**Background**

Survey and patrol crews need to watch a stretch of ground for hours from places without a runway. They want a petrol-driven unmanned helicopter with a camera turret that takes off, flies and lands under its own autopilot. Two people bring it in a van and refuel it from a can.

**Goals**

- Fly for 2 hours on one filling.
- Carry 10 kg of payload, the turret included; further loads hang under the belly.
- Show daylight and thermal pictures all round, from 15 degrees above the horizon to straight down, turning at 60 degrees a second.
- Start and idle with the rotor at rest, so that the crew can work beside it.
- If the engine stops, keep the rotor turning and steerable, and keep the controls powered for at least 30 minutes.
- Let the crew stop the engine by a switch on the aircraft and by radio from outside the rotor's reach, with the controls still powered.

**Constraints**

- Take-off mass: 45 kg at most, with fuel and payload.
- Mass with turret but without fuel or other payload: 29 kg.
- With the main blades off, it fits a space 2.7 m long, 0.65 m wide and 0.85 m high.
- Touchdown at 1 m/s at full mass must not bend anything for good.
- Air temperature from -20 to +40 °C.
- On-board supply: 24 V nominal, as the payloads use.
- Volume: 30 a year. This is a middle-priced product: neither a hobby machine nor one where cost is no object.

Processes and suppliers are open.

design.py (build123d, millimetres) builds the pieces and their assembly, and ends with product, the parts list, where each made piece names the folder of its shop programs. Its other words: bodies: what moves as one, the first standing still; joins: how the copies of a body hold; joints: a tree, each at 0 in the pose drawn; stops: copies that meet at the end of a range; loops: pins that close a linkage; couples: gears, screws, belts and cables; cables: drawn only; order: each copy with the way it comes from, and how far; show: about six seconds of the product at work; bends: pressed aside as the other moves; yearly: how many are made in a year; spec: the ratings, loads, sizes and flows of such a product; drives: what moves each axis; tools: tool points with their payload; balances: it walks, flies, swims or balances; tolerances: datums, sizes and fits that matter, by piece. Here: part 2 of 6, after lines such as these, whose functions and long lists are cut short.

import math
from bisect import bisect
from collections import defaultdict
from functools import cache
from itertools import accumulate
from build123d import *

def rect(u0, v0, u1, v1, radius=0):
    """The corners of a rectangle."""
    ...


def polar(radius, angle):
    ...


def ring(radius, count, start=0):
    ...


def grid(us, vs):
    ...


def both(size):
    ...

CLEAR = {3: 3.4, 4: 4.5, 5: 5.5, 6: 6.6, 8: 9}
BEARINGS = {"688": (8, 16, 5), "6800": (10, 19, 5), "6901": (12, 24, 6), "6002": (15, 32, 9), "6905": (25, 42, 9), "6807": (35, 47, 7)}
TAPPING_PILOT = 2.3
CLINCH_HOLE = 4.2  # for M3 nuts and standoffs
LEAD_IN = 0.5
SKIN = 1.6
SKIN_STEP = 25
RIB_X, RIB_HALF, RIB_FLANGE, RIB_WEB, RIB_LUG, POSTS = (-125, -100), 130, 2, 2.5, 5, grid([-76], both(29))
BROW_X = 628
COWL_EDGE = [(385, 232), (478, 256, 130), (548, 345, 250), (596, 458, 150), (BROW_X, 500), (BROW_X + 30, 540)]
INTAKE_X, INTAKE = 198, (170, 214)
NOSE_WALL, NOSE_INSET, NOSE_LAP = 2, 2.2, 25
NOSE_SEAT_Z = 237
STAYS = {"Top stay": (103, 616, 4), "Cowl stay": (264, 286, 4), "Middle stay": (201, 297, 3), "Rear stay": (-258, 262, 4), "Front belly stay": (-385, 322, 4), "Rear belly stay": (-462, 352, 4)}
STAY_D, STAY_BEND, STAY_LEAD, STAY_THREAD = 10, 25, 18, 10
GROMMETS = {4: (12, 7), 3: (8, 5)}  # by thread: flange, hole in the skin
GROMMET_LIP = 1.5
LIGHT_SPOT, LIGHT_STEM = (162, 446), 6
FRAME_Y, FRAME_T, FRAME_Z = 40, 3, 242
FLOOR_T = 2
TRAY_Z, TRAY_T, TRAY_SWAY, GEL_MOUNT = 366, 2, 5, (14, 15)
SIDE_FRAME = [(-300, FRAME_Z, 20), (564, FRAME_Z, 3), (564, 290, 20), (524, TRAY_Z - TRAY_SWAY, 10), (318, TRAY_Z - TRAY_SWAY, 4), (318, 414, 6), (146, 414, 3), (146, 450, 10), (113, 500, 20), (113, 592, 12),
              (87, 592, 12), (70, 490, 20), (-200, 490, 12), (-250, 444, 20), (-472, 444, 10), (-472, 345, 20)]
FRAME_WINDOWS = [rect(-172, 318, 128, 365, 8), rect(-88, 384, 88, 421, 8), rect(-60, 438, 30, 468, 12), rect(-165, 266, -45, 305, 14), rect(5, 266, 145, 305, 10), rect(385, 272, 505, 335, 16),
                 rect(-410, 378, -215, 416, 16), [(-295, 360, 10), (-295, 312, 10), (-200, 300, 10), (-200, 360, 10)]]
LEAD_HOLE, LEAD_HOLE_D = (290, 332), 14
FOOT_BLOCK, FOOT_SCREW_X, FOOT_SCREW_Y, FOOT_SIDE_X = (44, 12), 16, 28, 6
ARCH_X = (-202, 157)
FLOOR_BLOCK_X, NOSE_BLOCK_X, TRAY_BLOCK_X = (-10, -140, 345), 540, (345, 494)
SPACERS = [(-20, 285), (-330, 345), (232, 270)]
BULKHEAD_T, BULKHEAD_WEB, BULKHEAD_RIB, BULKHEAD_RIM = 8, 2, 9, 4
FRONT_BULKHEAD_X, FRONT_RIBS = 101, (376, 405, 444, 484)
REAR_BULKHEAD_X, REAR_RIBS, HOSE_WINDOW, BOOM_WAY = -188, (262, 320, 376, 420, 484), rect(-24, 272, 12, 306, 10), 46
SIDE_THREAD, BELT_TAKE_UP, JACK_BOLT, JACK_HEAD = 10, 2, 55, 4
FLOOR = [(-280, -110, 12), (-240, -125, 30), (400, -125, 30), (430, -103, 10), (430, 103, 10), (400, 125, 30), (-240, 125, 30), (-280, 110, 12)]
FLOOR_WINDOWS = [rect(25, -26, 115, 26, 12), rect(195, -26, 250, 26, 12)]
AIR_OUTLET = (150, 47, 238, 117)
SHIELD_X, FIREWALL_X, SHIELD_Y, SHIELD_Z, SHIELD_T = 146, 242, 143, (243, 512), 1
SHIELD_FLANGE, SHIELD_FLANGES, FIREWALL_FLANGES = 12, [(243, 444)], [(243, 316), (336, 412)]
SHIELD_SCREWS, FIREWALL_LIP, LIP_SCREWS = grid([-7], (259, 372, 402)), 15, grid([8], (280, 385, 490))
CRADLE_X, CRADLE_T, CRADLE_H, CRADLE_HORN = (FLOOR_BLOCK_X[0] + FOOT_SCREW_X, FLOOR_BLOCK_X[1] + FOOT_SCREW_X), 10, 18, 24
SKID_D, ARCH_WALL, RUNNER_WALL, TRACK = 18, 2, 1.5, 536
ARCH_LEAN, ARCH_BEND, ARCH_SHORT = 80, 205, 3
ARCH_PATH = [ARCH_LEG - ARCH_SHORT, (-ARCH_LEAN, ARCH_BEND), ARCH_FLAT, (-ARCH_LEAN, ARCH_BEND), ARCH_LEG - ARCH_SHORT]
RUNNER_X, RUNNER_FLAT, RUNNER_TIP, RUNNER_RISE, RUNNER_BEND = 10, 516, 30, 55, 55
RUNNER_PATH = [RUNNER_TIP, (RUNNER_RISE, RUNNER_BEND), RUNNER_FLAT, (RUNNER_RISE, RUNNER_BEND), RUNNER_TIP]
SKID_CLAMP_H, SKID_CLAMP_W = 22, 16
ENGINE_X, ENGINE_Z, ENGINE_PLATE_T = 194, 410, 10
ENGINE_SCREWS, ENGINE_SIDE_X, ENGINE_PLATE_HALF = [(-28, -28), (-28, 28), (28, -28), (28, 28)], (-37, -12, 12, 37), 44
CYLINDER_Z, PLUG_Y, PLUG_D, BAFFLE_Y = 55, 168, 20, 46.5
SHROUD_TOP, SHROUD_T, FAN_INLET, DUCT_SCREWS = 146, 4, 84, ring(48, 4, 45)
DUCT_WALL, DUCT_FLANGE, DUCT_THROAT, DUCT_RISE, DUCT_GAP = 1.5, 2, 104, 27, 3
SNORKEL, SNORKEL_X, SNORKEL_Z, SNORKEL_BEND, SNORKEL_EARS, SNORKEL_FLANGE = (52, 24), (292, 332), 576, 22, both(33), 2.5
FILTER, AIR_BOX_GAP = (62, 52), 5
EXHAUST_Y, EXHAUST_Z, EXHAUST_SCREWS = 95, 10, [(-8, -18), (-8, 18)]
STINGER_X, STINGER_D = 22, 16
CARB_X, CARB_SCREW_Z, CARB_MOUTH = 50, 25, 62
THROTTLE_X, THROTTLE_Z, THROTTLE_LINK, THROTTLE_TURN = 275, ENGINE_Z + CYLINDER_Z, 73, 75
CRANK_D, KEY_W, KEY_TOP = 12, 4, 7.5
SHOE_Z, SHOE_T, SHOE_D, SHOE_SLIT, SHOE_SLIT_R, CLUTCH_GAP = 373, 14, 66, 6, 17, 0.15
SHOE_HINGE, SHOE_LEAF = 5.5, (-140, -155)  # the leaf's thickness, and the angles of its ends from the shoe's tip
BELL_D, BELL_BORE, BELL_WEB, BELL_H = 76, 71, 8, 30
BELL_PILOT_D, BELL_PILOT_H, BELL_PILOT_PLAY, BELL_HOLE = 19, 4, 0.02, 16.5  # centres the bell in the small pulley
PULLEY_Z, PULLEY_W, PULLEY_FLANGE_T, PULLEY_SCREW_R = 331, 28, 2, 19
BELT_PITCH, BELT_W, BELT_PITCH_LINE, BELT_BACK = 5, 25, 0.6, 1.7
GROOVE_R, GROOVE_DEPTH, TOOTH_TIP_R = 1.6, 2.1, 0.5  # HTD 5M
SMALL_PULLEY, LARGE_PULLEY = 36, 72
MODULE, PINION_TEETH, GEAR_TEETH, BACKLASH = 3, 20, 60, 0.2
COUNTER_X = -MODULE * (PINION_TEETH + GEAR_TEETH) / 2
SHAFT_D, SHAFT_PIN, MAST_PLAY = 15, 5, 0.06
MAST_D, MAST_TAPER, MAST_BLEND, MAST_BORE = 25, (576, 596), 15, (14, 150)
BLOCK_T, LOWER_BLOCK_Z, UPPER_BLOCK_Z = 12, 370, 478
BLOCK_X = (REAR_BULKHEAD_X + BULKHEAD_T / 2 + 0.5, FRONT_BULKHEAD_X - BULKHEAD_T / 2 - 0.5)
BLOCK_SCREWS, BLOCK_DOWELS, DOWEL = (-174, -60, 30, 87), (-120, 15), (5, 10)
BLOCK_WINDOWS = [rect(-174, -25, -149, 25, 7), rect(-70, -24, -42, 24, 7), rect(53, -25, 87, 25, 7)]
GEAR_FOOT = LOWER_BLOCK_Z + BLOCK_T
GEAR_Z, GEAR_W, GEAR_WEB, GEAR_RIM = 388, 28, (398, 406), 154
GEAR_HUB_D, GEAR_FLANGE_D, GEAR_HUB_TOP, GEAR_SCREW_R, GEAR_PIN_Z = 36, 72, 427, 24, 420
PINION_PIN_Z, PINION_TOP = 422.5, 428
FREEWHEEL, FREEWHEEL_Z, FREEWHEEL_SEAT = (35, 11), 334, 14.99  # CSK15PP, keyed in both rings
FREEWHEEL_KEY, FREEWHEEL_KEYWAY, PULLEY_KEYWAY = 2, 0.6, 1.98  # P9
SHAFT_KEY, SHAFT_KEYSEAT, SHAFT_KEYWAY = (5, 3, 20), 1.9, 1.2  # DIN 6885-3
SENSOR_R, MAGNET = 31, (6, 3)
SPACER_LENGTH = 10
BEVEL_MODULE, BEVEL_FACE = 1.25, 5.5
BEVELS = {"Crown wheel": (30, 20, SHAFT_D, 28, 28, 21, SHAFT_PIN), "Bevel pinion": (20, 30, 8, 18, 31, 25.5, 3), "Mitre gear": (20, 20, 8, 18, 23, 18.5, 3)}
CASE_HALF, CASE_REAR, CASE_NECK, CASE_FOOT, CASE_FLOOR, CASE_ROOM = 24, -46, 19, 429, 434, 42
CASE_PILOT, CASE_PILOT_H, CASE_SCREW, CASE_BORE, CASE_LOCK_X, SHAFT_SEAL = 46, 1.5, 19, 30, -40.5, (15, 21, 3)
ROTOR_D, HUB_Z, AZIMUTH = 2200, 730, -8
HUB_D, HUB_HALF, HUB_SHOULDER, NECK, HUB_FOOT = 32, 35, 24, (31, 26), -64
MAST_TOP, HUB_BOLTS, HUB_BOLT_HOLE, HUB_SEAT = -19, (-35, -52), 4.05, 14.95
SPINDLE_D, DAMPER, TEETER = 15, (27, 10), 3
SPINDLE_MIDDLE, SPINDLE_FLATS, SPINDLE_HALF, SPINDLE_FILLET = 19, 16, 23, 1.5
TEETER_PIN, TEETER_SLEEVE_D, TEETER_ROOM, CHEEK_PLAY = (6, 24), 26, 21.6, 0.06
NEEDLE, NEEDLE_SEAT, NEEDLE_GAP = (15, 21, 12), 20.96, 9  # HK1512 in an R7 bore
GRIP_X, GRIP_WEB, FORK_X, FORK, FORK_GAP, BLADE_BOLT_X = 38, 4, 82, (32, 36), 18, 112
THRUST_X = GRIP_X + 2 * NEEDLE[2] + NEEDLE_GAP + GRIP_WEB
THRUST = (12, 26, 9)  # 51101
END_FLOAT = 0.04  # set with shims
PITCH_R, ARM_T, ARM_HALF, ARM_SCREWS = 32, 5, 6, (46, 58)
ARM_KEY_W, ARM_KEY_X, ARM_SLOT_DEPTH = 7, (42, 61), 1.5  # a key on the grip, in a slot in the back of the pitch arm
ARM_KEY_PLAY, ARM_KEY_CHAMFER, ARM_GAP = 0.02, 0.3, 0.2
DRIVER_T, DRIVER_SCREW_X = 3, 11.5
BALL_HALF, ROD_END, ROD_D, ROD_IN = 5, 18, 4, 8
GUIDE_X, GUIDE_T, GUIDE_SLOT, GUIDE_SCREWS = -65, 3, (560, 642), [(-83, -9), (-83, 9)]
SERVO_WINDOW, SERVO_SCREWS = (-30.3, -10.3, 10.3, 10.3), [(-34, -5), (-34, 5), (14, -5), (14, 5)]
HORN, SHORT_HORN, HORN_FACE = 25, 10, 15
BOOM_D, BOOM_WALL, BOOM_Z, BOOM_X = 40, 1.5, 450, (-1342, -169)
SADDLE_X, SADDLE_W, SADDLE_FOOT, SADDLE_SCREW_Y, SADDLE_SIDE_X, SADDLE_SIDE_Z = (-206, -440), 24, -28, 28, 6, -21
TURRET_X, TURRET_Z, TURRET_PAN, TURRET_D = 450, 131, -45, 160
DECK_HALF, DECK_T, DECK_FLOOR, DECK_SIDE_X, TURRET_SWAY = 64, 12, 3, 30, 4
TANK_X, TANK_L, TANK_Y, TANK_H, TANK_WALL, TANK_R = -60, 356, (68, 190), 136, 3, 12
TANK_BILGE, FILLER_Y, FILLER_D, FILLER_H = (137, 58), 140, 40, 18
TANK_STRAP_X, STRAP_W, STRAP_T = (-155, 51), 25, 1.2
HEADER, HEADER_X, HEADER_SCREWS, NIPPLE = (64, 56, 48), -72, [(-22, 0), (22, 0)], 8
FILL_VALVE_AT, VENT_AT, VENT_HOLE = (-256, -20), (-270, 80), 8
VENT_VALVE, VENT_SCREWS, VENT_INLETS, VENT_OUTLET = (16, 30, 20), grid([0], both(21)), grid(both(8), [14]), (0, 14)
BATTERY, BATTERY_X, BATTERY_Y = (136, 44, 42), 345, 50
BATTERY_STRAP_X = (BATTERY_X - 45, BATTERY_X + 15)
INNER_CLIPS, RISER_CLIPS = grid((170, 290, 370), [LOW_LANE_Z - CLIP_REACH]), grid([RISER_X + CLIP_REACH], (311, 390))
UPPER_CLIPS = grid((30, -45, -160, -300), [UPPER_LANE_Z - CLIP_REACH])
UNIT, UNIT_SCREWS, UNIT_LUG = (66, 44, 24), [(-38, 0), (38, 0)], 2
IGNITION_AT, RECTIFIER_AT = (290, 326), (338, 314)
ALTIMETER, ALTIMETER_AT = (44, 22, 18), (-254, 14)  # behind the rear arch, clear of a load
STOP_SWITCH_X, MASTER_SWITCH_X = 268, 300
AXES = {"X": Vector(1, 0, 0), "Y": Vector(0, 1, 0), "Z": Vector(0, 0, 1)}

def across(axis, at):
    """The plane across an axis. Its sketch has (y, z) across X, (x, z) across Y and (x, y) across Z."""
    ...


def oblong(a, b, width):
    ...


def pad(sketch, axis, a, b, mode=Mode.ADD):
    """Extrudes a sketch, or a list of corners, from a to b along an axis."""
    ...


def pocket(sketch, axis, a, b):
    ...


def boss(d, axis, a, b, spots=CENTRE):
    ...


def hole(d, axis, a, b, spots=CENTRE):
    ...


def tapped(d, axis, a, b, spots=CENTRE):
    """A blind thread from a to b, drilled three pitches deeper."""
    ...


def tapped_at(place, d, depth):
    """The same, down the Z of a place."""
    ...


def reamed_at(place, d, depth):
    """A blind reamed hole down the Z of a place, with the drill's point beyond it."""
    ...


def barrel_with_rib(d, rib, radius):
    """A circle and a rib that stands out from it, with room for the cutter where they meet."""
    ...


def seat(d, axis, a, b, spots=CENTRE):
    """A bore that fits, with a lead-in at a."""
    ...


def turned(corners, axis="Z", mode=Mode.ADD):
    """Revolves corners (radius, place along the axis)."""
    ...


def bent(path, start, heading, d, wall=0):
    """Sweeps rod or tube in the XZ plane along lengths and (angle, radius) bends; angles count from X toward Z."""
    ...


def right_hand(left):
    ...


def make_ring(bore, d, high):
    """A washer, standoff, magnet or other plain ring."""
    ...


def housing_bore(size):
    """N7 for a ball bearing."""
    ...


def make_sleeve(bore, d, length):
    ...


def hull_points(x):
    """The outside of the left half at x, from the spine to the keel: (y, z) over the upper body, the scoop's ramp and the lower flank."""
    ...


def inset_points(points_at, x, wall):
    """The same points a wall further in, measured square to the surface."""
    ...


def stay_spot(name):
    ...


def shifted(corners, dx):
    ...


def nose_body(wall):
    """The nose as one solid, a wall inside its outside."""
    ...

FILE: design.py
def make_nose():
    screws = grid([NOSE_BLOCK_X + FOOT_SCREW_X], both(FOOT_SCREW_Y))
    with BuildPart() as nose:
        add(nose_body(0))
        add(nose_body(NOSE_WALL), mode=Mode.SUBTRACT)
        pocket([(390, 220), (420, 220), (420, 248), *((x - NOSE_LAP, z) for x, z, *_ in COWL_EDGE[2:-1]), (BROW_X - NOSE_LAP, 600), (390, 600)], "Y", -300, 300)
        pocket(oblong((TURRET_X - 100, 0), (TURRET_X, 0), TURRET_D + 6), "Z", 200, 260)
        # The pad that two screws draw up to the frame
        pad(rect(NOSE_BLOCK_X - 3, -37, NOSE_BLOCK_X + 24, 37, 6), "Z", 234, FRAME_Z)
        hole(CLEAR[5], "Z", 220, FRAME_Z, screws)
        hole(10.5, "Z", 220, NOSE_SEAT_Z, screws)
    return nose.part


def stay_shape(name):
    """Its foot on the left frame, the angle of its bend, and the straight before the bend."""
    spot = stay_spot(name)
    angle = spot.z_dir.get_angle(AXES["Y"])
    corner = STAY_BEND * math.tan(math.radians(angle / 2))
    knee = spot.origin - spot.z_dir * (SKIN + GROMMET_LIP + STAY_LEAD + corner)
    foot = Plane((knee.X, FRAME_Y + FRAME_T, knee.Z), AXES["Y"], (spot.z_dir.X, 0, spot.z_dir.Z))
    return foot, angle, knee.Y - foot.origin.Y - corner


def stay_path(name):
    _, angle, straight = stay_shape(name)
    return [straight, (angle, STAY_BEND), STAY_LEAD]


@cache
def make_stay(name):
    tip = stay_shape(name)[0].location.inverse() * stay_spot(name).offset(-SKIN - GROMMET_LIP).location
    with BuildPart() as stay:
        bent(stay_path(name), (0, 0), 0, STAY_D)
        tapped(4, "X", 0, STAY_THREAD)
        tapped_at(tip, STAYS[name][2], STAY_THREAD)
    return stay.part


@cache
def make_grommet(d):
    flange, neck = GROMMETS[d]
    with BuildPart() as grommet:
        turned([(d / 2 + 0.1, -SKIN - GROMMET_LIP), (flange / 2, -SKIN - GROMMET_LIP, 0.7), (flange / 2, -SKIN), (neck / 2, -SKIN), (neck / 2, 0), (flange / 2, 0), (flange / 2, GROMMET_LIP, 1), (d / 2 + 0.1, GROMMET_LIP)])
    return grommet.part


@cache
def make_position_light():
    """A teardrop lamp in a silicone body, with a barb behind the skin."""
    with BuildPart() as light:
        with BuildSketch():
            with BuildLine():
                Spline((-26, 0), (-8, 5.5), (12, 8), (25, 0), tangents=[(1, 0.6), (0, -1)])
                Line((25, 0), (-26, 0))
            make_face()
        revolve(axis=Axis.X, revolution_arc=180)
        turned([(0, 0), (LIGHT_STEM / 2 + 0.1, 0), (LIGHT_STEM / 2 + 0.1, -SKIN - 0.2), (4.5, -SKIN - 0.2), (4.5, -3), (2.5, -7), (0, -7)])
    return light.part


# ---------------------------------------------------------------- frame and skids
def foot_blocks():
    """x and underside of each block that floor, skids, nose or tray are screwed to."""
    return [(x, FRAME_Z) for x in (*ARCH_X, *FLOOR_BLOCK_X, NOSE_BLOCK_X)] + [(x, TRAY_Z - GEL_MOUNT[1] - FOOT_BLOCK[1]) for x in TRAY_BLOCK_X]


def cross_members():
    """(x, z) of the screws in each side frame, by what they hold."""
    return {"foot blocks": [(x + dx, z + FOOT_BLOCK[1] / 2) for x, z in foot_blocks() for dx in both(FOOT_SIDE_X)], "spacers": SPACERS,
            "bearing blocks": grid(BLOCK_SCREWS, (LOWER_BLOCK_Z + BLOCK_T / 2, UPPER_BLOCK_Z + BLOCK_T / 2)),
            "front bulkhead": grid([FRONT_BULKHEAD_X], FRONT_RIBS), "rear bulkhead": grid([REAR_BULKHEAD_X], REAR_RIBS),
            "turret deck": grid([TURRET_X + dx for dx in both(DECK_SIDE_X)], [FRAME_Z + DECK_T / 2]),
            "saddles": grid([x + dx for x in SADDLE_X for dx in both(SADDLE_SIDE_X)], [BOOM_Z + SADDLE_SIDE_Z])}


def block_dowels():
    return grid(BLOCK_DOWELS, (LOWER_BLOCK_Z + BLOCK_T / 2, UPPER_BLOCK_Z + BLOCK_T / 2))


def engine_slots():
    return grid([ENGINE_X + dx for dx in ENGINE_SIDE_X], [ENGINE_Z - ENGINE_PLATE_T / 2])


def shield_screws():
    """(x, z) of the screws that hold the heat shield, then the firewall, to a side frame."""
    return shifted(SHIELD_SCREWS, SHIELD_X) + [(FIREWALL_X - x, z) for x, z in SHIELD_SCREWS]


def unit_screws(middle):
    return [(middle[0] + u, middle[1] + v) for u, v in UNIT_SCREWS]


def side_threads(spots):
    for side in (1, -1):
        tapped(4, "Y", side * FRAME_Y, side * (FRAME_Y - SIDE_THREAD), spots)


def throttle_servo_screws():
    return [(THROTTLE_X - u, THROTTLE_Z - THROTTLE_LINK + v) for u, v in SERVO_SCREWS]


def make_side_frame():
    x, z = THROTTLE_X, THROTTLE_Z - THROTTLE_LINK
    with BuildPart() as side:
        pad(SIDE_FRAME, "Y", 0, FRAME_T)
        for window in FRAME_WINDOWS + [rect(x - SERVO_WINDOW[2], z + SERVO_WINDOW[1], x - SERVO_WINDOW[0], z + SERVO_WINDOW[3], 0.5)]:
            pocket(window, "Y", 0, FRAME_T)
        hole(CLEAR[4], "Y", 0, FRAME_T, sum(cross_members().values(), [(stay_shape(name)[0].origin.X, stay_shape(name)[0].origin.Z) for name in STAYS]))
        # The jack bolt pushes the engine forward in these slots to tension the belt, and keeps it there
        for u, v in engine_slots():
            pocket(oblong((u - BELT_TAKE_UP, v), (u + BELT_TAKE_UP, v), CLEAR[5]), "Y", 0, FRAME_T)
        hole(LEAD_HOLE_D, "Y", 0, FRAME_T, [LEAD_HOLE])
        hole(DOWEL[0], "Y", 0, FRAME_T, block_dowels())
        hole(3, "Y", 0, FRAME_T, throttle_servo_screws() + unit_screws(IGNITION_AT) + unit_screws(RECTIFIER_AT) + shield_screws() + INNER_CLIPS + RISER_CLIPS + UPPER_CLIPS)
    return side.part


def bulkhead(ribs, bays):
    """A plate between the side frames, pocketed from +X in its lowest so many bays."""
    face, y = BULKHEAD_T / 2, FRAME_Y - BULKHEAD_RIM
    with BuildPart() as plate:
        pad(rect(-FRAME_Y, ribs[0] - BLOCK_T / 2, FRAME_Y, ribs[-1] + BLOCK_T / 2, 1), "X", -face, face)
        for low, high in zip(ribs, ribs[1:bays + 1]):
            pocket(rect(-y, low + BULKHEAD_RIB / 2, y, high - BULKHEAD_RIB / 2, 6.5), "X", BULKHEAD_WEB - face, face)
        side_threads(grid([0], ribs))
    return plate.part


def make_front_bulkhead():
    """Its plain face looks at the engine, and takes the jack bolt's head over a rib."""
    return bulkhead(FRONT_RIBS, len(FRONT_RIBS) - 1)


def make_rear_bulkhead():
    top = REAR_RIBS[-1] + BLOCK_T / 2
    with BuildPart() as plate:
        add(bulkhead(REAR_RIBS, len(REAR_RIBS) - 2))
        hole(BOOM_WAY, "X", *both(BULKHEAD_T), [(0, BOOM_Z)])
        pocket(HOSE_WINDOW, "X", *both(BULKHEAD_T))
        tapped(3, "Z", top, top - 6, VENT_SCREWS)
    return plate.part


def make_foot_block():
    length, high = FOOT_BLOCK
    with BuildPart() as block:
        pad(rect(-length / 2, -FRAME_Y, length / 2, FRAME_Y, 2), "Z", 0, high)
        pocket(rect(-15, -20, 15, 20, 6), "Z", 0, high)
        hole(5, "Z", 0, high, grid(both(FOOT_SCREW_X), both(FOOT_SCREW_Y)))
        side_threads(grid(both(FOOT_SIDE_X), [high / 2]))
    return block.part


def make_frame_spacer():
    with BuildPart() as spacer:
        turned([(0, -FRAME_Y), (5, -FRAME_Y, -0.5), (5, FRAME_Y, -0.5), (0, FRAME_Y)])
        for end in (1, -1):
            tapped(4, "Z", end * FRAME_Y, end * (FRAME_Y - SIDE_THREAD))
    return spacer.part


def make_floor():
    (beam_x, beam_y), (x0, y0, x1, y1) = ALTIMETER_AT, AIR_OUTLET
    with BuildPart() as floor:
        pad(FLOOR, "Z", 0, FLOOR_T)
        for window in FLOOR_WINDOWS + [rect(beam_x - 15, beam_y - 6, beam_x + 15, beam_y + 6, 5)]:
            pocket(window, "Z", 0, FLOOR_T)
        for side in (1, -1):
            for x, y, way in [(x, TANK_Y[0], -1) for x in TANK_STRAP_X] + [(x, y, way) for x in BATTERY_STRAP_X for y, way in ((BATTERY_Y, -1), (BATTERY_Y + BATTERY[1], 1))]:
                pocket(rect(x - STRAP_W / 2 - 1.5, side * y, x + STRAP_W / 2 + 1.5, side * (y + 3 * way), 1), "Z", 0, FLOOR_T)
            pocket(rect(x0, side * y0, x1, side * y1, 8), "Z", 0, FLOOR_T)
        hole(CLEAR[5], "Z", 0, FLOOR_T, grid([x + dx for x in ARCH_X + FLOOR_BLOCK_X for dx in both(FOOT_SCREW_X)], both(FOOT_SCREW_Y)))
        hole(TURRET_D + 2 * TURRET_SWAY, "Z", 0, FLOOR_T, [(TURRET_X, 0)])
        hole(CLEAR[4], "Z", 0, FLOOR_T, shifted(HEADER_SCREWS, HEADER_X))
        hole(VENT_HOLE, "Z", 0, FLOOR_T, [VENT_AT])
        hole(8.3, "Z", 0, FLOOR_T, [FILL_VALVE_AT])
        hole(6.2, "Z", 0, FLOOR_T, [(STOP_SWITCH_X, 0)])
        hole(12.3, "Z", 0, FLOOR_T, [(MASTER_SWITCH_X, 0)])
    return floor.part


def make_tank_cradle():
    """Runs under the floor and up both tanks' bilges; the origin is level with the floor's top."""
    bilge_y, step = TANK_BILGE[0], max(y for _, y, _ in FLOOR) + 0.5
    slope = math.degrees(math.atan2(TANK_BILGE[1], TANK_Y[1] - bilge_y))
    horn = Vector(bilge_y, 0) + polar(CRADLE_HORN, slope)
    back = horn + polar(CRADLE_H / 3, slope - 90)
    half = [(step, -FLOOR_T), (step, 0), (bilge_y, 0, TANK_R), (horn.X, horn.Y, 2), (back.X, back.Y, 2), (bilge_y + 2, -CRADLE_H / 2, 20), (FRAME_Y, -FLOOR_T - CRADLE_H, 40)]
    with BuildPart() as cradle:
        pad(half + [(-y, *rest) for y, *rest in half[::-1]], "X", *both(CRADLE_T / 2))
        hole(CLEAR[5], "Z", 0, -FLOOR_T - CRADLE_H, grid([0], both(FOOT_SCREW_Y)))
    return cradle.part


def duct_wall(outer, lip, flanges):
    """A sheet across X, with flanges on the left frame; at outer it turns toward the cylinder, which lies at +X."""
    t, y = SHIELD_T, FRAME_Y + FRAME_T
    edge = y + 2 * t + 1
    with BuildPart() as wall:
        pad([(0, edge), (t, edge), (t, outer - t, t), (lip, outer - t), (lip, outer), (0, outer, 2 * t)], "Z", *SHIELD_Z)
        for span in flanges:
            pad([(-SHIELD_FLANGE, y), (t, y, 2 * t), (t, edge), (0, edge), (0, y + t, t), (-SHIELD_FLANGE, y + t)], "Z", *span)
        hole(CLEAR[3], "Y", y, y + t, SHIELD_SCREWS)
    return wall.part


def make_firewall_left():
    return right_hand(make_firewall_right())


def make_firewall_right():
    """The duct's front wall, toward the batteries, ignition and boards; it stands turned end for end."""
    outer = SHIELD_Y - SHIELD_T
    with BuildPart() as wall:
        add(duct_wall(outer, FIREWALL_LIP, FIREWALL_FLANGES))
        hole(CLINCH_HOLE, "Y", outer - SHIELD_T, outer, LIP_SCREWS)
    return wall.part


def make_heat_shield_left():
    """The duct's rear and outer walls, toward the tank and the skin; the plug's cap and the middle stay pass through it."""
    width, (foot, *_), tip = FIREWALL_X - SHIELD_X, stay_shape("Middle stay"), stay_spot("Middle stay").origin
    through, x = ("Y", SHIELD_Y - SHIELD_T, SHIELD_Y), round(foot.origin.X - SHIELD_X)
    with BuildPart() as wall:
        add(duct_wall(SHIELD_Y, width - SHIELD_T, SHIELD_FLANGES))
        hole(CLEAR[3], *through, [(width - u, z) for u, z in LIP_SCREWS])
        hole(PLUG_D + 2 * BELT_TAKE_UP + 3, *through, [(ENGINE_X - SHIELD_X, ENGINE_Z + CYLINDER_Z)])
        pocket(oblong((x, round(tip.Z)), (x, round(foot.origin.Z)), STAY_D + 4), *through)
    return wall.part


def make_heat_shield_right():
    return right_hand(make_heat_shield_left())


ARCH_START = (polar(ARCH_SHORT, ARCH_LEAN)[0] - TRACK / 2, polar(ARCH_SHORT, ARCH_LEAN)[1])
RUNNER_END = (RUNNER_FLAT / 2 + polar(RUNNER_BEND, RUNNER_RISE)[1] + polar(RUNNER_TIP, RUNNER_RISE)[0], RUNNER_BEND - polar(RUNNER_BEND, RUNNER_RISE)[0] + polar(RUNNER_TIP, RUNNER_RISE)[1])


def make_skid_arch():
    with BuildPart() as arch:
        bent(ARCH_PATH, ARCH_START, ARCH_LEAN, SKID_D, ARCH_WALL)
        hole(SKID_D + 0.2, "Y", -20, 20, grid(both(TRACK / 2), [0]))
    return arch.part


def make_skid_runner():
    with BuildPart() as runner:
        bent(RUNNER_PATH, (-RUNNER_END[0], RUNNER_END[1]), -RUNNER_RISE, SKID_D, RUNNER_WALL)
    return runner.part


def make_skid_cap():
    with BuildPart() as cap:
        turned([(0, 0), (SKID_D / 2 - 0.25, 0), (SKID_D / 2 - 0.25, -19), (10.5, -19), (10.5, 3, 4), (0, 3)])
    return cap.part


def make_skid_clamp():
    """Its origin lies on the tube, which it draws against the floor."""
    top, half = SKID_D / 2 - 0.5, FOOT_BLOCK[0] / 2
    with BuildPart() as clamp:
        pad([(-half, top), (-half, top - SKID_CLAMP_H), (half, top - SKID_CLAMP_H), (half, top)], "Y", *both(SKID_CLAMP_W / 2))
        pocket(oblong((0, 0), (0, 20), SKID_D), "Y", *both(SKID_CLAMP_W / 2))
        hole(CLEAR[5], "Z", top, top - SKID_CLAMP_H, grid(both(FOOT_SCREW_X), [0]))
    return clamp.part


# ---------------------------------------------------------------- engine and transmission
def gear_outline(module, teeth, backlash):
    """Involute teeth of 20 degrees, one of them on the X axis."""
    pitch_r, pressure = module * teeth / 2, math.radians(20)
    base, root, tip = pitch_r * math.cos(pressure), pitch_r - 1.25 * module, pitch_r + module
    half = (module * math.pi / 2 - backlash) / 2 / pitch_r + math.tan(pressure) - pressure
    radii = [root + (tip - root) * k / 4 for k in range(5)]
    sides = [(r, math.degrees(half - math.tan(turn) + turn)) for r in radii for turn in [math.acos(min(base / r, 1))]]
    with BuildSketch() as sketch:
        with BuildLine():
            for middle in (360 * k / teeth for k in range(teeth)):
                rise, fall = ([polar(r, middle + way * angle) for r, angle in sides] for way in (-1, 1))
                Spline(rise)
                ThreePointArc(rise[-1], polar(tip, middle), fall[-1])
                Spline(fall[::-1])
                ThreePointArc(fall[0], polar(root, middle + 180 / teeth), polar(root, middle + 360 / teeth - sides[0][1]))
        make_face()
    return sketch.sketch


def pulley_d(teeth):
    return teeth * BELT_PITCH / math.pi - 2 * BELT_PITCH_LINE


def pulley_grooves(teeth):
    """The middles of the round grooves."""
    return ring(pulley_d(teeth) / 2 - GROOVE_DEPTH + GROOVE_R, teeth)


def pulley_outline(teeth):
    """HTD 5M: round grooves, whose flanks run out into the rim by the teeth's tip radius."""
    rim, groove = pulley_d(teeth) / 2, Vector(pulley_grooves(teeth)[0])
    reach, tip_r = GROOVE_R + TOOTH_TIP_R, rim - TOOTH_TIP_R
    aside = math.degrees(math.acos((groove.X ** 2 + tip_r ** 2 - reach ** 2) / (2 * groove.X * tip_r)))
    tip, land = Vector(polar(tip_r, aside)), Vector(polar(rim, aside))
    flank_end = groove + (tip - groove) * (GROOVE_R / reach)
    corner = tip + (flank_end + land - 2 * tip).normalized() * TOOTH_TIP_R
    rise = [flank_end, corner, land]
    fall = [Vector(v.X, -v.Y) for v in rise[::-1]]
    arcs = [fall, [fall[-1], groove - (GROOVE_R, 0), flank_end], rise, [land, Vector(polar(rim, 180 / teeth)), Vector(polar(rim, 360 / teeth - aside))]]
    with BuildSketch() as sketch:
        with BuildLine():
            for k in range(teeth):
                for arc in arcs:
                    ThreePointArc([v.rotate(Axis.Z, 360 * k / teeth) for v in arc])
        make_face()
    return sketch.sketch


def make_engine():
    """A 100 cc flat twin with its fan shroud, baffles and plug caps, and the alternator's stator under the fan; the origin is on its mounting face."""
    with BuildPart() as engine:
        pad(rect(-38, -38, 38, 38, 8), "Z", 0, 14)
        turned([(0, 14), (37, 14), (37, 96), (48, 96), (48, 103), (62, 108), (62, SHROUD_TOP, 6), (FAN_INLET / 2, SHROUD_TOP), (FAN_INLET / 2, SHROUD_TOP - SHROUD_T), (58, SHROUD_TOP - SHROUD_T), (58, 112), (0, 112)])
        hole(3, "Z", SHROUD_TOP, SHROUD_TOP - SHROUD_T, DUCT_SCREWS)
        pad(rect(-18, CYLINDER_Z - 32, 18, CYLINDER_Z + 32, 6), "X", 20, CARB_X)
        for side in (1, -1):
            boss(58, "Y", side * 20, side * 140, [(0, CYLINDER_Z)])
            for y in range(52, 140, 9):
                pad(rect(-42, CYLINDER_Z - 40, 42, CYLINDER_Z + 40, 16), "Y", side * y, side * (y + 2.5))
            boss(PLUG_D, "Y", side * 140, side * PLUG_Y, [(0, CYLINDER_Z)])
            pad([(side * 60, 99), (side * 60, 136), (side * 136, 112, 8), (side * 136, 99)], "X", -14, 14)
            pad([(side * BAFFLE_Y, 93), (side * BAFFLE_Y, 108), (side * 136, 104), (side * 136, 93)], "X", -44, 44)
            pad(rect(-44, 6, 44, 93), "Y", side * BAFFLE_Y, side * (BAFFLE_Y + 1.5))
            pad(rect(-16, side * (EXHAUST_Y - 27), 15, side * (EXHAUST_Y + 27), 6), "Z", EXHAUST_Z, 36)
            hole(5, "Z", EXHAUST_Z, EXHAUST_Z + 13, [(x, side * EXHAUST_Y + y) for x, y in EXHAUST_SCREWS])
        hole(17.1, "Z", 0, 112)
        hole(6, "Z", 0, 12, ENGINE_SCREWS)
        hole(5, "X", CARB_X, CARB_X - 12, grid([0], [CYLINDER_Z + dz for dz in both(CARB_SCREW_Z)]))
    return engine.part


CRANK_END = PULLEY_Z + 0.3 - ENGINE_Z


def make_crankshaft():
    """The engine's turning part: flywheel fan, crankshaft and keyed output. A hand-held starter reaches the cone through the intake."""
    shoulder = SHOE_Z + SHOE_T - ENGINE_Z
    with BuildPart() as crank:
        turned([(0, CRANK_END), (CRANK_D / 2, CRANK_END, -0.5), (CRANK_D / 2, shoulder), (8.5, shoulder), (8.5, 112.1), (54, 112.1), (54, 118), (14, 122), (10, 138), (0, 138)])
        with PolarLocations(36, 12):
            with Locations((0, 0, 128)):
                Box(32, 2, 22, rotation=(0, 0, 25))
        pad(rect(0, -KEY_W / 2, KEY_TOP, KEY_W / 2), "Z", shoulder - SHOE_T + 0.5, shoulder)
        hole(8, "Z", CRANK_END, CRANK_END + 20)
    return crank.part


DUCT_Z = ENGINE_Z + SHROUD_TOP


def funnel(wall):
    """From the fan's inlet to the cowl's intake, a wall outside the passage."""
    with BuildPart() as body:
        with BuildSketch(Plane((ENGINE_X, 0, DUCT_Z + DUCT_FLANGE))):
            Circle(DUCT_THROAT / 2 + 1.8 * wall)
        with BuildSketch(Plane((INTAKE_X, 0, DUCT_Z + DUCT_RISE - wall))):
            Ellipse(INTAKE[0] / 2 + wall, INTAKE[1] / 2 + wall)
        loft()
        extrude(body.faces().sort_by(Axis.Z)[-1], 60)
    return body.part


def snorkel_section(wall):
    """In (y, z), a wall inside the outside."""
    width, high = SNORKEL
    return oblong(((high - width) / 2, SNORKEL_Z), ((width - high) / 2, SNORKEL_Z), high - 2 * wall)


def snorkel_ears():
    return oblong(*grid(SNORKEL_EARS, [SNORKEL_Z]), 8)


def make_intake_duct():
    """Lets the fan and the carburettor draw only outside air; its rim follows the cowl."""
    wires = []
    for x in range(100, 301, SKIN_STEP):
        half = inset_points(hull_points, x, SKIN + DUCT_GAP)[:12]
        roof = Edge.make_spline([Vector(x, -y, z) for y, z in half[:0:-1]] + [Vector(x, y, z) for y, z in half])
        corners = [roof @ 1, Vector(x, half[-1][0], ENGINE_Z), Vector(x, -half[-1][0], ENGINE_Z), roof @ 0]
        wires.append(Wire([roof, *(Edge.make_line(a, b) for a, b in zip(corners, corners[1:]))]))
    with BuildPart() as duct:
        add(funnel(DUCT_WALL))
        add(Solid.make_loft(wires), mode=Mode.INTERSECT)
        pad(snorkel_section(0), "X", ENGINE_X + FAN_INLET / 2, SNORKEL_X[0])
        pad(snorkel_ears(), "X", SNORKEL_X[0] - 10, SNORKEL_X[0])
        add(funnel(0), mode=Mode.SUBTRACT)
        pocket(snorkel_section(DUCT_WALL), "X", ENGINE_X, SNORKEL_X[0])
        hole(TAPPING_PILOT, "X", SNORKEL_X[0], SNORKEL_X[0] - 8.5, grid(SNORKEL_EARS, [SNORKEL_Z]))
        boss(DUCT_THROAT + 3.6 * DUCT_WALL, "Z", DUCT_Z, DUCT_Z + DUCT_FLANGE, [(ENGINE_X, 0)])
        hole(FAN_INLET, "Z", DUCT_Z, DUCT_Z + DUCT_FLANGE, [(ENGINE_X, 0)])
        hole(CLEAR[3], "Z", DUCT_Z, DUCT_Z + DUCT_FLANGE, shifted(DUCT_SCREWS, ENGINE_X))
    return duct.part


def make_silencer():
    """The origin is on its flange; two tubes through the can lead a key to the screws."""
    with BuildPart() as silencer:
        turned([(0, -95), (32, -95, 2), (32, -15, 6), (10, -15), (10, -5), (0, -5)])
        pad(rect(-15, -26, 14, 26, 6), "Z", -5, 0)
        boss(STINGER_D, "Z", -90, -192, [(STINGER_X, 0)])
        hole(STINGER_D - 2, "Z", -60, -192, [(STINGER_X, 0)])
        hole(CLEAR[5], "Z", -5, 0, EXHAUST_SCREWS)
        hole(10, "Z", -95, -14, EXHAUST_SCREWS)
    return silencer.part


THROTTLE_SPINDLE, CARB_INLET = THROTTLE_X - ENGINE_X - CARB_X, (14, 10)


def make_carburettor():
    with BuildPart() as carb:
        pad(oblong((0, -CARB_SCREW_Z), (0, CARB_SCREW_Z), 16), "X", 0, 5)
        pad(rect(-20, -18, 20, 18, 4), "X", 0, 48)
        boss(32, "X", 48, CARB_MOUTH)
        boss(11, "Y", -20, -50, [(THROTTLE_SPINDLE, 0)])
        boss(5, "Z", -18, -18 - NIPPLE, [CARB_INLET])
        hole(5.1, "Y", 10, -50, [(THROTTLE_SPINDLE, 0)])
        hole(CLEAR[5], "X", 0, 5, grid([0], both(CARB_SCREW_Z)))
    return carb.part


THROTTLE_FACE = -FRAME_Y - FRAME_T - HORN_FACE


def make_throttle_lever():
    with BuildPart() as lever:
        boss(5, "Y", 9.9, THROTTLE_FACE)
        pad(oblong((0, 0), (HORN, 0), 9), "Y", THROTTLE_FACE + 4, THROTTLE_FACE)
        hole(3, "Y", THROTTLE_FACE + 4, THROTTLE_FACE, [(HORN, 0)])
    return lever.part


def make_air_filter():
    with BuildPart() as air:
        turned([(15.6, 0), (20, 0), (20, 2), (21, 2), (21, 10), (20, 10), (20, 12), (FILTER[0] / 2, 14), (FILTER[0] / 2, 19), (29, FILTER[1], 6), (0, FILTER[1]), (0, 12), (15.6, 12)])
    return air.part


FILTER_X = ENGINE_X + CARB_X + CARB_MOUTH - 12


def snorkel(wall):
    mouth, x = SNORKEL_X
    with BuildPart() as pipe:
        with BuildLine(Plane.XZ) as path:
            FilletPolyline((mouth, SNORKEL_Z), (x, SNORKEL_Z), (x, THROTTLE_Z), radius=SNORKEL_BEND)
        sweep(across("X", mouth) * snorkel_section(wall), path.wire())
    return pipe.part


def make_air_box():
    """Its mouth is pushed over the filter's rubber rim, and its snorkel is screwed to the intake duct."""
    grip, room = FILTER[0] / 2 - 0.4, FILTER[0] / 2 + AIR_BOX_GAP
    rim, end, axis = FILTER_X + 14, FILTER_X + FILTER[1] + AIR_BOX_GAP, Pos(0, 0, THROTTLE_Z)
    with BuildPart() as outside:
        turned([(0, rim - 2), (room + DUCT_WALL, rim - 2, -3), (room + DUCT_WALL, end + DUCT_WALL, 6 + DUCT_WALL), (0, end + DUCT_WALL)], "X")
    with BuildPart() as inside:
        turned([(0, rim - 2), (grip + 1.2, rim - 2), (grip, rim), (grip, rim + 4), (room, rim + 4), (room, end, 6), (0, end)], "X")
    with BuildPart() as air:
        add(axis * outside.part)
        add(snorkel(0))
        pad(snorkel_ears(), "X", SNORKEL_X[0], SNORKEL_X[0] + SNORKEL_FLANGE)
        add([axis * inside.part, snorkel(DUCT_WALL)], mode=Mode.SUBTRACT)
        hole(CLEAR[3], "X", SNORKEL_X[0], SNORKEL_X[0] + SNORKEL_FLANGE, grid(SNORKEL_EARS, [SNORKEL_Z]))
    return air.part


def make_engine_plate():
    middle = -ENGINE_PLATE_T / 2
    with BuildPart() as plate:
        pad(rect(-ENGINE_PLATE_HALF, -FRAME_Y, ENGINE_PLATE_HALF, FRAME_Y, 3), "Z", -ENGINE_PLATE_T, 0)
        hole(40, "Z", -ENGINE_PLATE_T, 0)
        hole(CLEAR[6], "Z", -ENGINE_PLATE_T, 0, ENGINE_SCREWS)
        for side in (1, -1):
            tapped(5, "Y", side * FRAME_Y, side * (FRAME_Y - 13.5), grid(ENGINE_SIDE_X, [middle]))
        tapped(6, "X", -ENGINE_PLATE_HALF, 17 - ENGINE_PLATE_HALF, [(0, middle)])
    return plate.part


def make_clutch_shoe():
    """Two shoes on leaf hinges, cut from one plate; from 3,500 rpm they swing out against the liner. The crank turns anticlockwise, so their tips lead and friction draws them on."""
    leaf_r, (start, end) = (SHOE_D - SHOE_SLIT) / 2 - SHOE_HINGE, SHOE_LEAF
    with BuildPart() as shoe:
        with BuildSketch():
            Circle(SHOE_D / 2)
            Circle(CRANK_D / 2, mode=Mode.SUBTRACT)
            for turn in (0, 180):
                with BuildLine(mode=Mode.PRIVATE) as slit:
                    Line(polar(SHOE_D / 2 + 2, turn), polar(SHOE_SLIT_R, turn))
                    CenterArc((0, 0), SHOE_SLIT_R, turn + start, -start)
                    Line(polar(SHOE_SLIT_R, turn + start), polar(leaf_r, turn + start))
                    CenterArc((0, 0), leaf_r, turn + end, start - end)
                for line in slit.edges():
                    SlotArc(line, SHOE_SLIT, mode=Mode.SUBTRACT)
        extrude(amount=SHOE_T)
        pocket(rect(0, -KEY_W / 2, KEY_TOP + 0.3, KEY_W / 2), "Z", 0, SHOE_T)
    return shoe.part

def make_clutch_bell():
    """Its pilot centres it on the pulley's bearings; once bonded, the lining is skimmed true to the pilot."""
    pilot = (BELL_PILOT_D - BELL_PILOT_PLAY) / 2
    with BuildPart() as bell:
        turned([(BELL_HOLE / 2, -BELL_PILOT_H), (pilot, -BELL_PILOT_H, -LEAD_IN), (pilot, 0), (BELL_D / 2, 0, -2), (BELL_D / 2, BELL_H, -0.5), (BELL_BORE / 2, BELL_H, -0.5),
                (BELL_BORE / 2, BELL_WEB), (BELL_HOLE / 2, BELL_WEB)])
        hole(4, "Z", 0, BELL_WEB, ring(PULLEY_SCREW_R, 4))
    return bell.part


PULLEY_BEARINGS = (0, 6 + SPACER_LENGTH)


def make_small_pulley():
    with BuildPart() as pulley:
        pad(pulley_outline(SMALL_PULLEY), "Z", 0, PULLEY_W)
        seat(housing_bore("6901"), "Z", 0, PULLEY_BEARINGS[1] + 6)
        seat(BELL_PILOT_D, "Z", PULLEY_W, 0)
        hole(CLEAR[4], "Z", 0, PULLEY_W, ring(PULLEY_SCREW_R, 4))
    return pulley.part


def make_pulley_flange():
    with BuildPart() as flange:
        boss(64, "Z", 0, PULLEY_FLANGE_T)
        hole(19, "Z", 0, PULLEY_FLANGE_T)
        hole(CLEAR[4], "Z", 0, PULLEY_FLANGE_T, ring(PULLEY_SCREW_R, 4))
    return flange.part


FREEWHEEL_TOP, KEY_SEAT = FREEWHEEL_Z + 2 * FREEWHEEL[1], FREEWHEEL[0] / 2 - FREEWHEEL_KEYWAY
PULLEY_WINDOWS, FLANGE_SCREWS = (22, ring(37, 8)), ring(24, 4, 22.5)


def make_large_pulley():
    with BuildPart() as pulley:
        pad(pulley_outline(LARGE_PULLEY), "Z", 0, PULLEY_W)
        seat(FREEWHEEL[0] - 0.03, "Z", 0, FREEWHEEL_TOP - PULLEY_Z)
        hole(29, "Z", 0, PULLEY_W)
        hole(PULLEY_WINDOWS[0], "Z", 0, PULLEY_W, PULLEY_WINDOWS[1])
        tapped(4, "Z", 0, 8, FLANGE_SCREWS)
        pocket(rect(0, -PULLEY_KEYWAY / 2, KEY_SEAT + FREEWHEEL_KEY, PULLEY_KEYWAY / 2), "Z", 0, PULLEY_W)
    return pulley.part


def make_freewheel():
    with BuildPart() as freewheel:
        add(make_ring(SHAFT_D, *FREEWHEEL))
        pocket(rect(KEY_SEAT, -FREEWHEEL_KEY / 2, FREEWHEEL[0], FREEWHEEL_KEY / 2), "Z", 0, FREEWHEEL[1])
        pocket(rect(0, -SHAFT_KEY[0] / 2, SHAFT_D / 2 + SHAFT_KEYWAY, SHAFT_KEY[0] / 2), "Z", 0, FREEWHEEL[1])
    return freewheel.part


def make_freewheel_key():
    with BuildPart() as key:
        pad(rect(KEY_SEAT, -FREEWHEEL_KEY / 2, KEY_SEAT + FREEWHEEL_KEY, FREEWHEEL_KEY / 2), "Z", 0, 2 * FREEWHEEL[1])
    return key.part


KEYSEAT_X, KEYSEAT_Z = SHAFT_D / 2 - SHAFT_KEYSEAT, FREEWHEEL_Z + FREEWHEEL[1] + 0.5


def shaft_key_outline():
    width, _, length = SHAFT_KEY
    return oblong(*((0, KEYSEAT_Z + z) for z in both((length - width) / 2)), width)


def make_countershaft_key():
    with BuildPart() as key:
        pad(shaft_key_outline(), "X", KEYSEAT_X, KEYSEAT_X + SHAFT_KEY[1])
    return key.part


def make_large_flange():
    """Keeps the belt from sinking off the upright pulley; it comes off to change the belt."""
    with BuildPart() as flange:
        boss(120, "Z", 0, PULLEY_FLANGE_T)
        hole(29, "Z", 0, PULLEY_FLANGE_T)
        hole(PULLEY_WINDOWS[0], "Z", 0, PULLEY_FLANGE_T, PULLEY_WINDOWS[1])
        hole(CLEAR[4], "Z", 0, PULLEY_FLANGE_T, FLANGE_SCREWS)
    return flange.part


def make_belt():
    """HTD 900-5M-25, drawn without its teeth"""
    span, radii = ENGINE_X - COUNTER_X, [pulley_d(teeth) / 2 for teeth in (LARGE_PULLEY, SMALL_PULLEY)]
    wrap = math.degrees(math.acos((radii[0] - radii[1]) / span))
    with BuildPart() as belt:
        with BuildSketch():
            for back, mode in ((BELT_BACK, Mode.ADD), (0.02, Mode.SUBTRACT)):
                with BuildLine():
                    large = CenterArc((0, 0), radii[0] + back, wrap, 360 - 2 * wrap)
                    small = CenterArc((span, 0), radii[1] + back, -wrap, 2 * wrap)
                    Line(large @ 1, small @ 0)
                    Line(small @ 1, large @ 0)
                make_face(mode=mode)
        extrude(amount=BELT_W)
    return belt.part


CASE_SCREWS, CASE_SCREW_SEAT = grid(both(CASE_SCREW), both(CASE_SCREW)), BLOCK_T - 4.5


def make_bearing_block():
    """Its bearings go in from z = 0. One block carries the servos, the guide, the posts and the bevel case, its twin, upside down, the speed sensor."""
    shafts = [(0, 0), (COUNTER_X, 0)]
    with BuildPart() as block:
        pad(rect(BLOCK_X[0], -FRAME_Y, BLOCK_X[1], FRAME_Y, 3), "Z", 0, BLOCK_T)
        hole(CASE_PILOT, "Z", 0, CASE_PILOT_H + 0.5, shafts[1:])
        seat(housing_bore("6905"), "Z", 0, BEARINGS["6905"][2], shafts[:1])
        seat(housing_bore("6002"), "Z", CASE_PILOT_H + 0.5, BEARINGS["6002"][2], shafts[1:])
        hole(CLEAR[4], "Z", 0, BLOCK_T, shifted(CASE_SCREWS, COUNTER_X))
        hole(8, "Z", CASE_SCREW_SEAT, BLOCK_T, shifted(CASE_SCREWS, COUNTER_X))
        hole(37, "Z", 0, BLOCK_T, shafts[:1])
        hole(26, "Z", 0, BLOCK_T, shafts[1:])
        for window in BLOCK_WINDOWS:
            pocket(window, "Z", 0, BLOCK_T)
        hole(CLEAR[4], "Z", 0, BLOCK_T, POSTS)
        hole(8.5, "Z", 0, BLOCK_T, [(SENSOR_R, 0)])
        hole(4, "Z", 0, BLOCK_T, GUIDE_SCREWS)
        hole(CLEAR[3], "Z", 0, BLOCK_T, servo_mount_screws())
        side_threads(grid(BLOCK_SCREWS, [BLOCK_T / 2]))
        for x, side in grid(BLOCK_DOWELS, (1, -1)):
            reamed_at(Plane((x, side * FRAME_Y, BLOCK_T / 2), z_dir=(0, side, 0)).location, *DOWEL)
    return block.part


def make_bevel_case():
    """Holds the take-off's gears in fluid grease. Its pilot centres it on the countershaft's bearing, and the boom's plug seats in its bore, so that these two set the mesh."""
    half = [(CASE_HALF, CASE_HALF, 5), (-CASE_HALF, CASE_HALF, 5), (-CASE_HALF - 6, CASE_NECK, 8), (CASE_REAR, CASE_NECK, 1)]
    foot, floor, top = (z - BOOM_Z for z in (CASE_FOOT, CASE_FLOOR, UPPER_BLOCK_Z))
    with BuildPart() as case:
        pad(half + [(x, -y, r) for x, y, r in half[::-1]], "Z", foot, top)
        boss(CASE_PILOT - 0.04, "Z", top, top + CASE_PILOT_H)
        hole(CASE_ROOM, "Z", top + CASE_PILOT_H, floor)
        hole(SHAFT_D + 2, "Z", foot, floor)
        seat(SHAFT_SEAL[1], "Z", foot, foot + SHAFT_SEAL[2])
        seat(CASE_BORE, "X", CASE_REAR, -12)
        tapped(4, "Z", top, top - 10, CASE_SCREWS)
        hole(4.1, "Z", top, 0, [(CASE_LOCK_X, 0)])
    return case.part


def make_countershaft():
    """Seal, pinion and lower bearing go on over the freewheels' seat, which is the thinnest; its key is fitted after them."""
    with BuildPart() as shaft:
        turned([(0, FREEWHEEL_Z + 0.3), (FREEWHEEL_SEAT / 2, FREEWHEEL_Z + 0.3, -0.8), (FREEWHEEL_SEAT / 2, FREEWHEEL_TOP), (SHAFT_D / 2, FREEWHEEL_TOP + 1),
                (SHAFT_D / 2, UPPER_BLOCK_Z + 10, -0.8), (0, UPPER_BLOCK_Z + 10)])
        tapped(6, "Z", FREEWHEEL_Z + 0.3, FREEWHEEL_Z + 20)
        pocket(shaft_key_outline(), "X", KEYSEAT_X, SHAFT_D)
        hole(SHAFT_PIN, "Y", -10, 10, grid([0], (PINION_PIN_Z, BOOM_Z + BEVELS["Crown wheel"][5])))
    return shaft.part


def make_pinion():
    low, high = GEAR_Z - 1, GEAR_Z + GEAR_W + 1
    with BuildPart() as pinion:
        turned([(0, GEAR_FOOT), (10, GEAR_FOOT, -0.5), (10, low), (14, low + 1), (14, PINION_TOP, -1), (0, PINION_TOP)])
        pad(gear_outline(MODULE, PINION_TEETH, BACKLASH), "Z", low, high)
        seat(SHAFT_D, "Z", PINION_TOP, GEAR_FOOT)
        hole(SHAFT_PIN, "Y", -20, 20, [(0, PINION_PIN_Z)])
    return pinion.part


def make_main_gear():
    with BuildPart() as gear:
        pad(gear_outline(MODULE, GEAR_TEETH, 2 * BACKLASH), "Z", GEAR_Z, GEAR_Z + GEAR_W)
        hole(GEAR_RIM, "Z", GEAR_Z, GEAR_WEB[0])
        hole(GEAR_RIM, "Z", GEAR_WEB[1], GEAR_Z + GEAR_W)
        hole(GEAR_HUB_D, "Z", *GEAR_WEB)
        hole(CLEAR[5], "Z", *GEAR_WEB, ring(GEAR_SCREW_R, 6))
        hole(25, "Z", *GEAR_WEB, ring(59, 6, 30))
    return gear.part


HUB_FLANGE_Z, MAGNET_SPOTS = GEAR_WEB[0] - 8, ring(SENSOR_R, 2, 30)


def make_gear_hub():
    flange, r = HUB_FLANGE_Z, GEAR_HUB_D / 2 - 0.02
    with BuildPart() as hub:
        turned([(0, GEAR_FOOT), (15, GEAR_FOOT, -0.5), (15, GEAR_FOOT + 3), (r, flange), (GEAR_FLANGE_D / 2, flange, -0.5), (GEAR_FLANGE_D / 2, GEAR_WEB[0], -0.5), (r, GEAR_WEB[0]),
                (r, GEAR_HUB_TOP, -1), (0, GEAR_HUB_TOP)])
        seat(MAST_D, "Z", GEAR_HUB_TOP, GEAR_FOOT)
        hole(5, "Z", flange, GEAR_WEB[0], ring(GEAR_SCREW_R, 6))
        hole(MAGNET[0] + 0.1, "Z", flange, GEAR_WEB[0], MAGNET_SPOTS)
        hole(SHAFT_PIN, "Y", -20, 20, [(0, GEAR_PIN_Z)])
    return hub.part


MAST_FOOT, MAST_SEATS_TOP = LOWER_BLOCK_Z + 2, UPPER_BLOCK_Z + BLOCK_T


def make_mast():
    """Hollow from its foot to above its two bearing seats; above the servos it tapers to the swashplate's slide and the hub's seat."""
    r, slide, top, bore = MAST_D / 2, (SHAFT_D - MAST_PLAY) / 2, HUB_Z + MAST_TOP, MAST_BORE[0] / 2
    with BuildPart() as mast:
        turned([(bore, MAST_FOOT), (r, MAST_FOOT, -0.8), (r, MAST_SEATS_TOP), (r - 0.1, MAST_SEATS_TOP + 1), (r - 0.1, MAST_TAPER[0]), (slide, MAST_TAPER[1], MAST_BLEND), (slide, top, -0.8), (0, top),
                (0, MAST_FOOT + MAST_BORE[1] + bore * math.tan(math.radians(20))), (bore, MAST_FOOT + MAST_BORE[1])])
        hole(SHAFT_PIN, "Y", *both(MAST_D), [(0, GEAR_PIN_Z)])
        hole(HUB_BOLT_HOLE, "Y", -10, 10, [(0, HUB_Z + z) for z in HUB_BOLTS])
    return mast.part


@cache
def make_bevel(name):
    """A straight bevel gear with its apex on the origin, its hub along Z and a tooth on the X axis."""
    teeth, mate, bore, hub, back, pin_at, pin = BEVELS[name]
    m, cone = BEVEL_MODULE, math.atan2(teeth, mate)
    reach = m * math.hypot(teeth, mate) / 2
    toe = 1 - BEVEL_FACE / reach

    def back_cone(rise, share=1.0):
        return share * (reach * math.sin(cone) + rise * math.cos(cone)), share * (reach * math.cos(cone) - rise * math.sin(cone))

    flanks = [(-1.25 * m, 0.5 * m), (-0.6 * m, 0.66 * m), (0, 0.85 * m), (0.6 * m, 1.17 * m), (1.1 * m, 1.5 * m)]
    gap = [(rise, -half) for rise, half in flanks[::-1]] + flanks
    ends = [Wire.make_polygon([(r, share * half, z) for rise, half in gap for r, z in [back_cone(rise, share)]]) for share in (toe - 0.03, 1.03)]
    rim, front = back_cone(-2 * m), back_cone(-2 * m, toe)
    with BuildPart() as gear:
        turned([(bore / 2, front[1]), front, back_cone(0.9 * m, toe), back_cone(0.9 * m), rim, (hub / 2, rim[1]), (hub / 2, back - 1), (0.65 * bore, back - 1), (0.65 * bore, back), (bore / 2, back)])
        with PolarLocations(0, teeth, 180 / teeth):
            add(Solid.make_loft(ends, True), mode=Mode.SUBTRACT)
        hole(pin, "Y", -hub, hub, [(0, pin_at)])
    return gear.part


def make_pulley_spacer():
    return make_sleeve(SHAFT_D + 0.2, 20, GEAR_FOOT - BEARINGS["6002"][2] - FREEWHEEL_TOP)


def make_mast_spacer():
    return make_sleeve(MAST_D + 0.2, 30, UPPER_BLOCK_Z - GEAR_HUB_TOP)


def make_bearing_spacer():
    return make_sleeve(12.2, 15.5, SPACER_LENGTH)


def make_speed_sensor():
    with BuildPart() as sensor:
        boss(8, "Z", 0, 34)
    return sensor.part


# ---------------------------------------------------------------- rotor head
def make_hub():
    x, y = NECK[0] / 2, NECK[1] / 2
    with BuildPart() as hub:
        boss(HUB_D, "X", *both(HUB_HALF))
        pad(barrel_with_rib(HUB_D, rect(-y, HUB_FOOT, y, 0), 6), "X", *both(HUB_SHOULDER))
        for side in (1, -1):
            pocket([(side * HUB_HALF, -22), (side * HUB_SHOULDER, -22), (side * x, -34, 14), (side * x, HUB_FOOT), (side * HUB_HALF, HUB_FOOT)], "Y", *both(HUB_D))
        hole(TEETER_SLEEVE_D, "X", *both(HUB_HALF))
        for side in (1, -1):
            seat(DAMPER[0], "X", side * HUB_HALF, side * (HUB_HALF - DAMPER[1]))
        seat(HUB_SEAT, "Z", HUB_FOOT, MAST_TOP + 1)
        hole(HUB_BOLT_HOLE, "Y", -y, y, grid([0], HUB_BOLTS))
        tapped(3, "Z", HUB_FOOT, HUB_FOOT + 8, grid(both(DRIVER_SCREW_X), [0]))
    return hub.part


def make_teeter_sleeve():
    """Its greased cheeks drive the spindle by the flats, and the teeter pin rocks in its cross holes. The spindle meets the slot's roof at the end of its teeter."""
    half, r = HUB_HALF - DAMPER[1], TEETER_SLEEVE_D / 2 + 0.02
    with BuildSketch() as slot:
        add(flatted(TEETER_ROOM, (SPINDLE_FLATS + CHEEK_PLAY) / 2))
        fillet([v for v in slot.vertices() if abs(v.Y) > 1], 3.2)
    with BuildPart() as sleeve:
        turned([(0, -half), (r, -half, -LEAD_IN), (r, half, -LEAD_IN), (0, half)], "X")
        pocket(slot.sketch, "X", -half, half)
        hole(TEETER_PIN[0] + 0.1, "Y", -r, r)
    return sleeve.part


def make_damper():
    return make_ring(SPINDLE_D - 0.2, DAMPER[0] + 0.2, DAMPER[1])


# The washers seat on the spindle's ends, so that the screws' preload stays out of the bearings
SPINDLE_END, JOURNAL_END = THRUST_X + THRUST[2] + END_FLOAT, THRUST_X - GRIP_WEB - 0.1


def make_spindle():
    """The needles run on its hardened journals; only the blades' pull reaches the thinner ends."""
    r, stub = SPINDLE_D / 2, THRUST[0] / 2
    half = [(SPINDLE_MIDDLE / 2, SPINDLE_HALF, -0.3), (r, SPINDLE_HALF, SPINDLE_FILLET), (r, JOURNAL_END, -0.5), (stub, JOURNAL_END, 0.4), (stub, SPINDLE_END, -0.5), (0, SPINDLE_END)]
    with BuildPart() as spindle:
        turned([(r, -x, *edge) for r, x, *edge in half[::-1]] + half, "X")
        for side in (1, -1):
            tapped(8, "X", side * SPINDLE_END, side * (SPINDLE_END - 16))
            pocket(rect(-GRIP_X, side * SPINDLE_FLATS / 2, GRIP_X, side * SPINDLE_MIDDLE), "Z", *both(SPINDLE_MIDDLE))
        hole(TEETER_PIN[0], "Y", *both(SPINDLE_D))
    return spindle.part


def make_needle_spacer():
    return make_sleeve(SPINDLE_D + 2, NEEDLE[1] - 0.1, NEEDLE_GAP)


ARM_Y = -PITCH_R + BALL_HALF
ARM_SEAT_Y, GRIP_RIB_Y = ARM_Y + ARM_T - ARM_SLOT_DEPTH, ARM_Y + ARM_T + ARM_GAP


def arm_key(play=0):
    return oblong(*grid(ARM_KEY_X, [0]), ARM_KEY_W - play)
